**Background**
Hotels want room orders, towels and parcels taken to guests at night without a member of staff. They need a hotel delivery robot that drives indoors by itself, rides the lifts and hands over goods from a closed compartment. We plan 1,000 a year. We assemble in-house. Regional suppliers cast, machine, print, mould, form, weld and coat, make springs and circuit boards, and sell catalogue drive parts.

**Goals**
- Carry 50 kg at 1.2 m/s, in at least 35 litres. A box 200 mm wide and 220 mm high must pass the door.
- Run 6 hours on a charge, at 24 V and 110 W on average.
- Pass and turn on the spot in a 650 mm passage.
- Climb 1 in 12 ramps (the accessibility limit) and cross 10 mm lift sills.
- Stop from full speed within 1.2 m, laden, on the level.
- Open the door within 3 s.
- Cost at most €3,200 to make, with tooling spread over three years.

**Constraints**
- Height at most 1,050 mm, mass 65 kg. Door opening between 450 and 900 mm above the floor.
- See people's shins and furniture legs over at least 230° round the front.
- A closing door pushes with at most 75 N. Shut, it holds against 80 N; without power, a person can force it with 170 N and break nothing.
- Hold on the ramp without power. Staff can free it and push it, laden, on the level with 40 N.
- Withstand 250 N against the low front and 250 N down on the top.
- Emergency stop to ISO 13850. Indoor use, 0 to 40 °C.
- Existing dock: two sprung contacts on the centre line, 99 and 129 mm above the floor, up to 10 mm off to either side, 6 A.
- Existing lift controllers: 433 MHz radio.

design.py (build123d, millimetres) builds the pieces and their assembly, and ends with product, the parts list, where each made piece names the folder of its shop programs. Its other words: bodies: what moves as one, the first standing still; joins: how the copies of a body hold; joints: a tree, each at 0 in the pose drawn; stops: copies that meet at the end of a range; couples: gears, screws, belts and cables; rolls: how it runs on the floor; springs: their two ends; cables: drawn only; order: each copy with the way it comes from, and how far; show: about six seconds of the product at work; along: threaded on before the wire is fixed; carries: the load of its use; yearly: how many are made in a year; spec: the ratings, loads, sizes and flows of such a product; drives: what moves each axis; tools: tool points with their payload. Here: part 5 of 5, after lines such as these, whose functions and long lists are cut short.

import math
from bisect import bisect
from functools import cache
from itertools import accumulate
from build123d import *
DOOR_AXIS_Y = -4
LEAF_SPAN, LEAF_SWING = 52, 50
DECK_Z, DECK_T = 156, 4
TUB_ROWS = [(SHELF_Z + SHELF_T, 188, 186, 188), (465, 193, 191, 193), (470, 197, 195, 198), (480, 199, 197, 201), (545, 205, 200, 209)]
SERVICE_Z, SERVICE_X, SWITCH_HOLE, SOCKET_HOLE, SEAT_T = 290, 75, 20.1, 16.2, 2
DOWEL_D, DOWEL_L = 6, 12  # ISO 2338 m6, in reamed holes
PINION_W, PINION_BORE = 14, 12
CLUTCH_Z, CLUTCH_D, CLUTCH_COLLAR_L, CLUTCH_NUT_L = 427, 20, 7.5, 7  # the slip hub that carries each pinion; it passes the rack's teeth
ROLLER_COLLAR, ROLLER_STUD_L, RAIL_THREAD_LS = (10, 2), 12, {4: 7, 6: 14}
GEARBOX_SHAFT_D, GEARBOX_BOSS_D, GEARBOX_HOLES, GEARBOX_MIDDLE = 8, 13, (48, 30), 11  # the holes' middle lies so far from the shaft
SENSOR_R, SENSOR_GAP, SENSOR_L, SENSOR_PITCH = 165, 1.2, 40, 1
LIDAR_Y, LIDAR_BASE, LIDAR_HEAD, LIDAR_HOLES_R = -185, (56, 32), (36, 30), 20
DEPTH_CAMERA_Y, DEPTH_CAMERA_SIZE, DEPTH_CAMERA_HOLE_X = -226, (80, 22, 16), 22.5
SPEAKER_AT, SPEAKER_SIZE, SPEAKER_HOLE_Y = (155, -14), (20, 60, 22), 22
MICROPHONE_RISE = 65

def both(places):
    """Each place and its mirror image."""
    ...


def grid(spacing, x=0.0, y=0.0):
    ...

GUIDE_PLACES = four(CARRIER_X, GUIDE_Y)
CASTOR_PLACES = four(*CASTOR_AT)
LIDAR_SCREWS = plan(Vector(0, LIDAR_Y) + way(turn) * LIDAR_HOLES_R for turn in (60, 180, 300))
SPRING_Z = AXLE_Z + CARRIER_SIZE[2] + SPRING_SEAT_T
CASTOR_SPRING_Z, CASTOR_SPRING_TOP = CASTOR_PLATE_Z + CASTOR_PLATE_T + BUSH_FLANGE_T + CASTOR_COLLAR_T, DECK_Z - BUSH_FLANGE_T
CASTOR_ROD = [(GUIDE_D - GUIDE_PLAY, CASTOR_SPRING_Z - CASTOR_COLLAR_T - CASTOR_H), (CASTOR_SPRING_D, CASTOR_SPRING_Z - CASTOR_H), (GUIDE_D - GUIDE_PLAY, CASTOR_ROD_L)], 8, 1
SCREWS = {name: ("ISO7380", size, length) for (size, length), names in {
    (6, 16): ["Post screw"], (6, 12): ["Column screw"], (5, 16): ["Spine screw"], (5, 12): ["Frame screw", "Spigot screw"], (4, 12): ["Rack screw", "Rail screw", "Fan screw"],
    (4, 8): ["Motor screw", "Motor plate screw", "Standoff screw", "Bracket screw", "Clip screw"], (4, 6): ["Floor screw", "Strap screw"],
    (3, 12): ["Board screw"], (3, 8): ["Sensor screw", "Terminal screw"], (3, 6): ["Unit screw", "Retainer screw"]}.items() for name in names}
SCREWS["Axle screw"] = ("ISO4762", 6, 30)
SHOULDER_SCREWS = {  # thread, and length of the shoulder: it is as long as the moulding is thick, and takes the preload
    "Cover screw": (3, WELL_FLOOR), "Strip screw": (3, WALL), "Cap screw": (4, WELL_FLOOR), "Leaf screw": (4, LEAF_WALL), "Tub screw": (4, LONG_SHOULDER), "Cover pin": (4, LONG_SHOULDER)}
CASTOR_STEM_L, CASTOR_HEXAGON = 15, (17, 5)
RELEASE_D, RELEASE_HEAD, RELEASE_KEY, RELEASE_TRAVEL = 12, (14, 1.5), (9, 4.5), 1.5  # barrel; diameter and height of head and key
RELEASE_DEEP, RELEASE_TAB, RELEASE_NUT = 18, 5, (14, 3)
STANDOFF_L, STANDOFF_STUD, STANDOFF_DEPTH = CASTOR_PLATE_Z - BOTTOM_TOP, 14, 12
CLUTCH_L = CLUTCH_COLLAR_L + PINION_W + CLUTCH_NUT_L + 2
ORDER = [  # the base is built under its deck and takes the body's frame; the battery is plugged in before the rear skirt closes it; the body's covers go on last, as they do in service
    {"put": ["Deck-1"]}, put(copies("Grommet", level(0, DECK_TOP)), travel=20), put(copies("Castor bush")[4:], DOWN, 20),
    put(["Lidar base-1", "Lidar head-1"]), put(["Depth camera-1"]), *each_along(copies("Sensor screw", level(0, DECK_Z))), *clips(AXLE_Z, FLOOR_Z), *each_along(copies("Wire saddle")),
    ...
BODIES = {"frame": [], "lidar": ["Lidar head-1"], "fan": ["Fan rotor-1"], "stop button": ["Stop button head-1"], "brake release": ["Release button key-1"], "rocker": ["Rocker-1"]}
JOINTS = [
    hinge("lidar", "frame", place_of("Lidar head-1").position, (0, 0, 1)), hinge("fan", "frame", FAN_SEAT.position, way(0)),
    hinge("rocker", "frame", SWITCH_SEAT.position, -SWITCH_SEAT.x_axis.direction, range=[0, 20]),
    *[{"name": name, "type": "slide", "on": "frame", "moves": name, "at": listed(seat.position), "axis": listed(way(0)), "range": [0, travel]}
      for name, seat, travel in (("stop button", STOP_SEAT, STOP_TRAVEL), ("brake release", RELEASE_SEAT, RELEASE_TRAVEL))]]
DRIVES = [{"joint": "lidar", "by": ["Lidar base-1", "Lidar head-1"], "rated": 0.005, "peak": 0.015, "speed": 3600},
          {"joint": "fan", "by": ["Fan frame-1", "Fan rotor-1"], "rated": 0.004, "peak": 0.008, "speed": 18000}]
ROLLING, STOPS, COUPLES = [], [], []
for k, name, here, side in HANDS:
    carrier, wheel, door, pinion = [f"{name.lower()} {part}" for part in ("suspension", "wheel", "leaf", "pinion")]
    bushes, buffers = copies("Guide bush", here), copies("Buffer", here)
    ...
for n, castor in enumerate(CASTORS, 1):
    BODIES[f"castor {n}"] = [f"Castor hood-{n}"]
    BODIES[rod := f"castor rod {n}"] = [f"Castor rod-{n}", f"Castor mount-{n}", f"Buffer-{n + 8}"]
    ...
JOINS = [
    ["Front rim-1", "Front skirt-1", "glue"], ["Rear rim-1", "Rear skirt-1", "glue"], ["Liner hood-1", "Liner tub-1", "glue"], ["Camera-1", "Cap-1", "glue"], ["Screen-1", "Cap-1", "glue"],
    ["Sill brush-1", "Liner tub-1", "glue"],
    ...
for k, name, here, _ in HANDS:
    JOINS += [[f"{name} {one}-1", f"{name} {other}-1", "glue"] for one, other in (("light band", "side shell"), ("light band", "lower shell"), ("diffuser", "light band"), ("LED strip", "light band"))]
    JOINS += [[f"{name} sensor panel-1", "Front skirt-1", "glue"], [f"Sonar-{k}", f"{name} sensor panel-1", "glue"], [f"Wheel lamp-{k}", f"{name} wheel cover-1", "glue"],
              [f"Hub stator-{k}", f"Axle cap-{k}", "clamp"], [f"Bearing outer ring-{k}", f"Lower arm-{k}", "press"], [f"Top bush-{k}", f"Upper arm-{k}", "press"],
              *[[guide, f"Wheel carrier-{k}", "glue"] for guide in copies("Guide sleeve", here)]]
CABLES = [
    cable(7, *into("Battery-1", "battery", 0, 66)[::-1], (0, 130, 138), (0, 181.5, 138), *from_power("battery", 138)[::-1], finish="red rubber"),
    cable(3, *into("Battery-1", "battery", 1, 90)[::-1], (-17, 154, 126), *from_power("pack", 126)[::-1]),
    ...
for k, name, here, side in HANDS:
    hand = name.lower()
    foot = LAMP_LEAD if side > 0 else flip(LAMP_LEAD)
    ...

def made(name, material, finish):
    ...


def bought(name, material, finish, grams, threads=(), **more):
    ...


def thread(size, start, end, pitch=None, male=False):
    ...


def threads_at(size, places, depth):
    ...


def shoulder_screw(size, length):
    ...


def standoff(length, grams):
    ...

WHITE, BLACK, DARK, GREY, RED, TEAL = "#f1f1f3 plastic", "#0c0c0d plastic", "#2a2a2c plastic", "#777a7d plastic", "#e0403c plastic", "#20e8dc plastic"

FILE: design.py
MADE = {  # material and finish: pieces
    ("ABS", WHITE): ["Cap", "Left side shell", "Right side shell", "Left lower shell", "Right lower shell", "Rear panel", "Left leaf", "Right leaf", "Liner tub", "Liner hood"],
    ("ABS", BLACK): ["Door frame", "Left light band", "Right light band"],
    ("ABS", DARK): ["Front skirt", "Rear skirt", "Left wheel cover", "Right wheel cover"],
    ("ABS", GREY): ["Left sensor panel", "Right sensor panel"],
    ("ABS", RED): ["Front rim", "Rear rim"],
    ("PC", TEAL): ["Left diffuser", "Right diffuser"],
    ("mild steel S235", "zinc steel"): ["Battery tray", "Guide plate", "Castor plate", "Door deck", "Motor plate", "Shelf", "Rack"],
    ("mild steel S235", "black paint"): ["Body floor"],
    ("structural steel S355", "zinc steel"): ["Short bracket", "Floor bracket", "Tall bracket", "Short clip", "Tall clip"],
    ("steel DC01", "zinc steel"): ["Fan bracket", "Battery strap", "Cover keeper"],
    ("aluminium 6061-T6", "black paint"): ["Deck", "Slot post"],
    ("aluminium 6061-T6", "aluminium"): ["Head plate", "Column", "Shelf post", "Spine bar", "Wheel carrier", "Axle cap", "Guide sleeve", "Lower arm", "Leaf rail", "Upper arm", "Bearing spacer", "Top sleeve"],
    ("aluminium 6063-T6", "aluminium"): ["Upright"],
    ("stainless steel 303", "stainless steel"): ["Guide post", "Pivot post", "Top pin"],
    ("alloy steel 42CrMo4", "nickel"): ["Castor rod"],
    ("brass C360", "brass"): ["Pinion"],
    ("brass C360", "nickel"): ["Charging strip"],
    ("spring steel", "steel"): ["Suspension spring", "Castor spring"],
    ("silicone", "grey rubber"): ["Mat"],
    ("FR4", "green"): ["Power board", "Door board"]}
HUB_MOTOR = "hub servo motor 5.5 inch, 24 V 150 W, 5 N m, with Hall sensors, encoder of 4096 counts and spring-applied brake of 4 N m"
CASTOR = "swivel castor with twin 65 mm wheels, polyurethane treads, ball bearings in wheels and swivel, stem M8 x 15, 60 kg"
CLUTCH = "slip hub (friction torque limiter) for an 8 mm shaft, seat 12 mm, set to 1.7 N m"
DOOR_MOTOR = "worm gear motor 24 V 60 rpm, 1 N m, 58 x 40, shaft 8 x 25, with Hall encoder"
ROLLER = "stud track roller 35 x 11, ball bearing in an acetal tyre, 500 N, stud M6 x 12 with a hexagon socket in each end"
LIDAR, FAN = "lidar scanner with brushless motor, 360 degrees, 20 m, 5 V 2 W", "80 mm fan with brushless motor, 12 V 2 W, 64 m3/h"
STOP_BUTTON, POWER_SWITCH = "mushroom emergency stop switch for a 22 mm hole, twist to release, two NC contacts", "snap-in power switch with a round rocker, 20 mm, 10 A"
RELEASE_BUTTON = "panel push button 12 mm, momentary, raised, 2 A"
CHARGING_SOCKET = "GX16 panel socket with its nut, three pins, 7 A"
BOUGHT = {
    "Hub stator": bought(HUB_MOTOR, "steel", "steel", 1850), "Hub rotor": bought(HUB_MOTOR, "aluminium", "black paint", 1200), "Tyre": bought(HUB_MOTOR, "rubber", "black rubber", 260),
    "Castor mount": bought(CASTOR, "zinc steel", "zinc steel", 32, [thread(CASTOR_ROD[1], (0, 0, 0), (0, 0, CASTOR_STEM_L), male=True)]),
    "Castor hood": bought(CASTOR, "pa6", "black plastic", 60), "Castor wheel": bought(CASTOR, "pa6", "black rubber", 52),
    "Clutch hub": bought(CLUTCH, "steel", "blackened steel", 26, [thread(4, (CLUTCH_D / 2, 0, CLUTCH_COLLAR_L / 2), (GEARBOX_SHAFT_D / 2, 0, CLUTCH_COLLAR_L / 2)),
                                                                 thread(PINION_BORE, (0, 0, CLUTCH_COLLAR_L + PINION_W - 1), (0, 0, CLUTCH_L), 1, True)]),
    "Clutch nut": bought(CLUTCH, "steel", "blackened steel", 9, [thread(PINION_BORE, (0, 0, CLUTCH_NUT_L - 4), (0, 0, CLUTCH_NUT_L), 1)]),
    "Door gearbox": bought(DOOR_MOTOR, "zinc alloy", "zinc alloy", 390, threads_at(4, grid(GEARBOX_HOLES, -GEARBOX_MIDDLE), -6)), "Door motor shaft": bought(DOOR_MOTOR, "steel", "steel", 22),
    "Lidar base": bought(LIDAR, "aluminium", "black paint", 130, threads_at(3, [(x, y - LIDAR_Y) for x, y in LIDAR_SCREWS], 6)), "Lidar head": bought(LIDAR, "PC", "black plastic", 35),
    "Fan frame": bought(FAN, "pbt, glass-filled", "black plastic", 44), "Fan rotor": bought(FAN, "pbt, glass-filled", "dark grey plastic", 30),
    "Stop button body": bought(STOP_BUTTON, "pa6", "black plastic", 14, [thread(22, (0, 0, -13), (0, 0, -0.5), 1.5, True)]), "Stop button head": bought(STOP_BUTTON, "pa6", "red plastic", 9),
    "Stop button nut": bought(STOP_BUTTON, "pa6", "grey plastic", 4, [thread(22, (0, 0, 0), (0, 0, 6), 1.5)]), "Stop button contacts": bought(STOP_BUTTON, "pa6", "grey plastic", 28),
    "Release button body": bought(RELEASE_BUTTON, "stainless steel 304", "stainless steel", 5, [thread(RELEASE_D, (0, 0, -RELEASE_D), (0, 0, 0), 0.75, True)]),
    "Release button key": bought(RELEASE_BUTTON, "stainless steel 304", "stainless steel", 0.8),
    "Release button nut": bought(RELEASE_BUTTON, "nickel brass", "nickel", 1.1, [thread(RELEASE_D, (0, 0, -SEAT_T), (0, 0, -SEAT_T - RELEASE_NUT[1]), 0.75)]),
    "Power switch": bought(POWER_SWITCH, "pa6", "black plastic", 4), "Rocker": bought(POWER_SWITCH, "pc", "black plastic", 2),
    "Charging socket": bought(CHARGING_SOCKET, "zinc alloy", "nickel", 12, [thread(16, (0, 0, 0), (0, 0, 11.5), 1, True)]),
    "Socket nut": bought(CHARGING_SOCKET, "brass", "nickel", 1.4, [thread(16, (0, 0, 0), (0, 0, 2), 1)]),
    "Battery": bought("LiFePO4 battery pack 8S 25.6 V 30 Ah, with protection board, charge gauge, CAN, thermistor and 40 A fuse", "steel", "#2456a4 paint", 7200),
    "Reserve battery": bought("primary lithium battery 24 V 1.5 Ah (8 x CR123A), in a case, with protection and thermal fuse", "ABS", "black plastic", 170),
    "Wheel driver": bought("dual servo driver 24 V, 2 x 15 A, with CAN, two stop inputs, two brake outputs and a brake release input", "aluminium", "black paint", 480),
    "Computer": bought("navigation computer 12 V 30 W, with inertial unit, two CAN and two RS-485 ports, USB and Ethernet", "aluminium", "dark grey paint", 1400),
    "Interface computer": bought("Android computer 12 V 15 W, with Wi-Fi, 4G and audio amplifier", "aluminium", "aluminium", 240),
    "Lift radio": bought("433 MHz radio modem for lifts, 5 V 1 W, with aerial", "aluminium", "dark grey paint", 120),
    "Screen": bought("9 inch touch display 5 V 4 W, with bonded cover glass", "glass", "#050506 paint", 420),
    "Camera": bought("USB bullet camera 15 mm, 5 V 1 W", "aluminium", "black paint", 10),
    "Depth camera": bought("depth camera, USB, 5 V 2.5 W", "aluminium", "black paint", 60, threads_at(3, both([(DEPTH_CAMERA_HOLE_X, 0)]), 6)),
    "Sonar": bought("ultrasonic ranging module with two 16 mm transducers, 5 V 0.1 W, RS-485", "ABS", "#5c5f62 plastic", 14),
    "Microphone array": bought("ring array of six microphones, USB, 5 V 0.5 W", "FR4", "green", 10),
    "Speaker": bought("boxed loudspeaker 60 x 22 x 20, 4 ohm, 3 W, with brass inserts", "ABS", "black plastic", 35, threads_at(3, [(0, side * SPEAKER_HOLE_Y) for side in (1, -1)], 6)),
    "Door sensor": bought("inductive proximity switch M8 x 1, 24 V, NPN, 2 mm on all metals", "brass", "nickel", 12, [thread(8, (0, 0, 0), (0, 0, -SENSOR_L), SENSOR_PITCH, True)]),
    "Wheel lamp": bought("LED backlight disc 108 mm with opal face, 24 V 1.5 W, constant current", "acrylic", TEAL, 22),
    "Left LED strip": bought("self-adhesive dotless COB LED strip 8 mm, 24 V 3 W, constant current", "silicone", "white rubber", 9, flexible=True),
    "Right LED strip": bought("self-adhesive dotless COB LED strip 8 mm, 24 V 3 W, constant current", "silicone", "white rubber", 9, flexible=True),
    "Guide bush": bought("flanged plain bush 12 x 14 x 15, flange 20, plastic", "filled pa6 with solid lubricant", "dark grey plastic", 1.1),
    "Castor bush": bought("flanged plain bush 12 x 14 x 5, flange 20, plastic", "filled pa6 with solid lubricant", "dark grey plastic", 0.5),
    "Roller stud": bought(ROLLER, "steel", "zinc steel", 8, [thread(6, (0, 0, 0), (0, 0, ROLLER_STUD_L), male=True)]), "Roller": bought(ROLLER, "acetal", "white plastic", 22),
    "Sill brush": bought("self-adhesive brush strip, soft nylon bristles 10 long, cut to 305", "pa6", "black plastic", 6),
    "Spigot washer": bought("large or penny washer ISO7093 M5, 15 x 1.2, zinc steel", "mild steel", "zinc steel", 1.4),
    "Top bush": bought("flanged plain bush 8 x 10 x 5.5, flange 15, plastic", "filled pa6 with solid lubricant", "dark grey plastic", 0.4),
    "Buffer": bought("rubber buffer ring for a 12 mm rod, 20 x 4", "rubber", "black rubber", 1),
    "Grommet": bought("push-in rubber grommet, hole 30, bore 24, for 4 mm plate", "rubber", "black rubber", 4),
    "Wire saddle": bought("push-mount locking wire saddle 20 x 42, for a 4.8 hole in 4 mm plate", "pa6", "white plastic", 1.3),
    "Foam pad": bought("self-adhesive foam pad 75 x 170 x 3", "foam", "black rubber", 5),
    "Ring terminal": bought("bare crimp ring terminal M3, 0.5-1.5 mm2", "copper, tinned", "tin", 0.4),
    "Spring washer": bought("spring lock washer M3, DIN 127 B, 3.1 x 6.2 x 0.8", "spring steel", "zinc steel", 0.1),
    "Retainer": bought("large or penny washer ISO7093 M3, 9 x 0.8, zinc steel", "mild steel", "zinc steel", 0.35),
    "Column standoff": bought(f"male-female hexagon standoff M6 x {STANDOFF_L} + {STANDOFF_STUD}, 13 across flats, steel", "mild steel", "zinc steel", 40,
                              [thread(6, (0, 0, 0), (0, 0, -STANDOFF_STUD), male=True), thread(6, (0, 0, STANDOFF_L), (0, 0, STANDOFF_L - STANDOFF_DEPTH))]),
    "Board spacer": bought("aluminium round spacer M3 x 6, plain, outside 6", "aluminium", "aluminium", 0.3),
    "Short standoff": standoff(20, 5), "Long standoff": standoff(40, 13), "Microphone standoff": standoff(MICROPHONE_RISE, 21),
    "Bearing inner ring": {"bought": "BEARING 6802"}, "Bearing outer ring": {"bought": "BEARING 6802"}, "Sensor nut": {"bought": "ISO4035 M8x1"},
    "Set screw": {"bought": "ISO4026 M4x5"}, "Boss screw": {"bought": "TAPPING 3.5x13"}, "Keeper screw": {"bought": "TAPPING 3.5x13"}, "Fan nut": {"bought": "ISO10511 M4"},
    "Dowel": {"bought": f"ISO2338 {DOWEL_D}x{DOWEL_L}"},
    **{name: {"bought": f"{standard} M{size}x{length}"} for name, (standard, size, length) in SCREWS.items()},
    **{name: shoulder_screw(*sizes) for name, sizes in SHOULDER_SCREWS.items()}}
BOUGHT["Cover screw"]["finish"] = "blackened steel"
PAYLOAD_KG, HAND_N = 50, 250

product = {
    "name": "Hotel delivery robot",
    "yearly": 1000,
    "pieces": {**{name: made(name, *kind) for kind, names in MADE.items() for name in names}, **BOUGHT},
    "bodies": BODIES,
    "joins": JOINS,
    "joints": JOINTS,
    "stops": STOPS,
    "couples": COUPLES,
    "drives": DRIVES,
    "springs": [{"copy": f"Suspension spring-{k}", "from": ["left suspension" if x > 0 else "right suspension", [x, y, SPRING_Z]], "to": ["frame", [x, y, DECK_Z]]}
                for k, (x, y) in enumerate(GUIDE_PLACES, 1)]
    + [{"copy": f"Castor spring-{n}", "from": [f"castor rod {n}", [x, y, CASTOR_SPRING_Z]], "to": ["frame", [x, y, CASTOR_SPRING_TOP]]} for n, (x, y) in enumerate(CASTOR_PLACES, 1)],
    "rolls": {"along": [0, -1, 0], "wheels": ROLLING},
    "tools": [{"on": "Liner tub-1", "at": [0, DOOR_AXIS_Y, TUB_ROWS[-1][0]], "payload_kg": PAYLOAD_KG}],
    "carries": [{"on": ["Liner tub-1"], "newtons": round(PAYLOAD_KG * 9.81)}],
    "cables": CABLES,
    "order": ORDER,
    "show": [{"move": {"roll": 600, "lidar": 2160, "fan": 2160}, "seconds": 2}, {"light": True, "move": {"left leaf": LEAF_SWING, "right leaf": LEAF_SWING, "lidar": 4320, "fan": 4320}, "seconds": 2.5},
             {"move": {"left leaf": 0, "right leaf": 0, "lidar": 6480, "fan": 6480}, "seconds": 2.5}],
    "spec": {"size": [520, 510, 930], "grams": 55000, "volts": 24, "watts": 110, "run_hours": 6,
             "loads": [{"on": "Front skirt-1", "newtons": HAND_N, "way": [0, 1, 0]}, {"on": "Cap-1", "newtons": HAND_N, "way": [0, 0, -1]}, {"joint": "left leaf", "newton_metres": 17.5}]}}
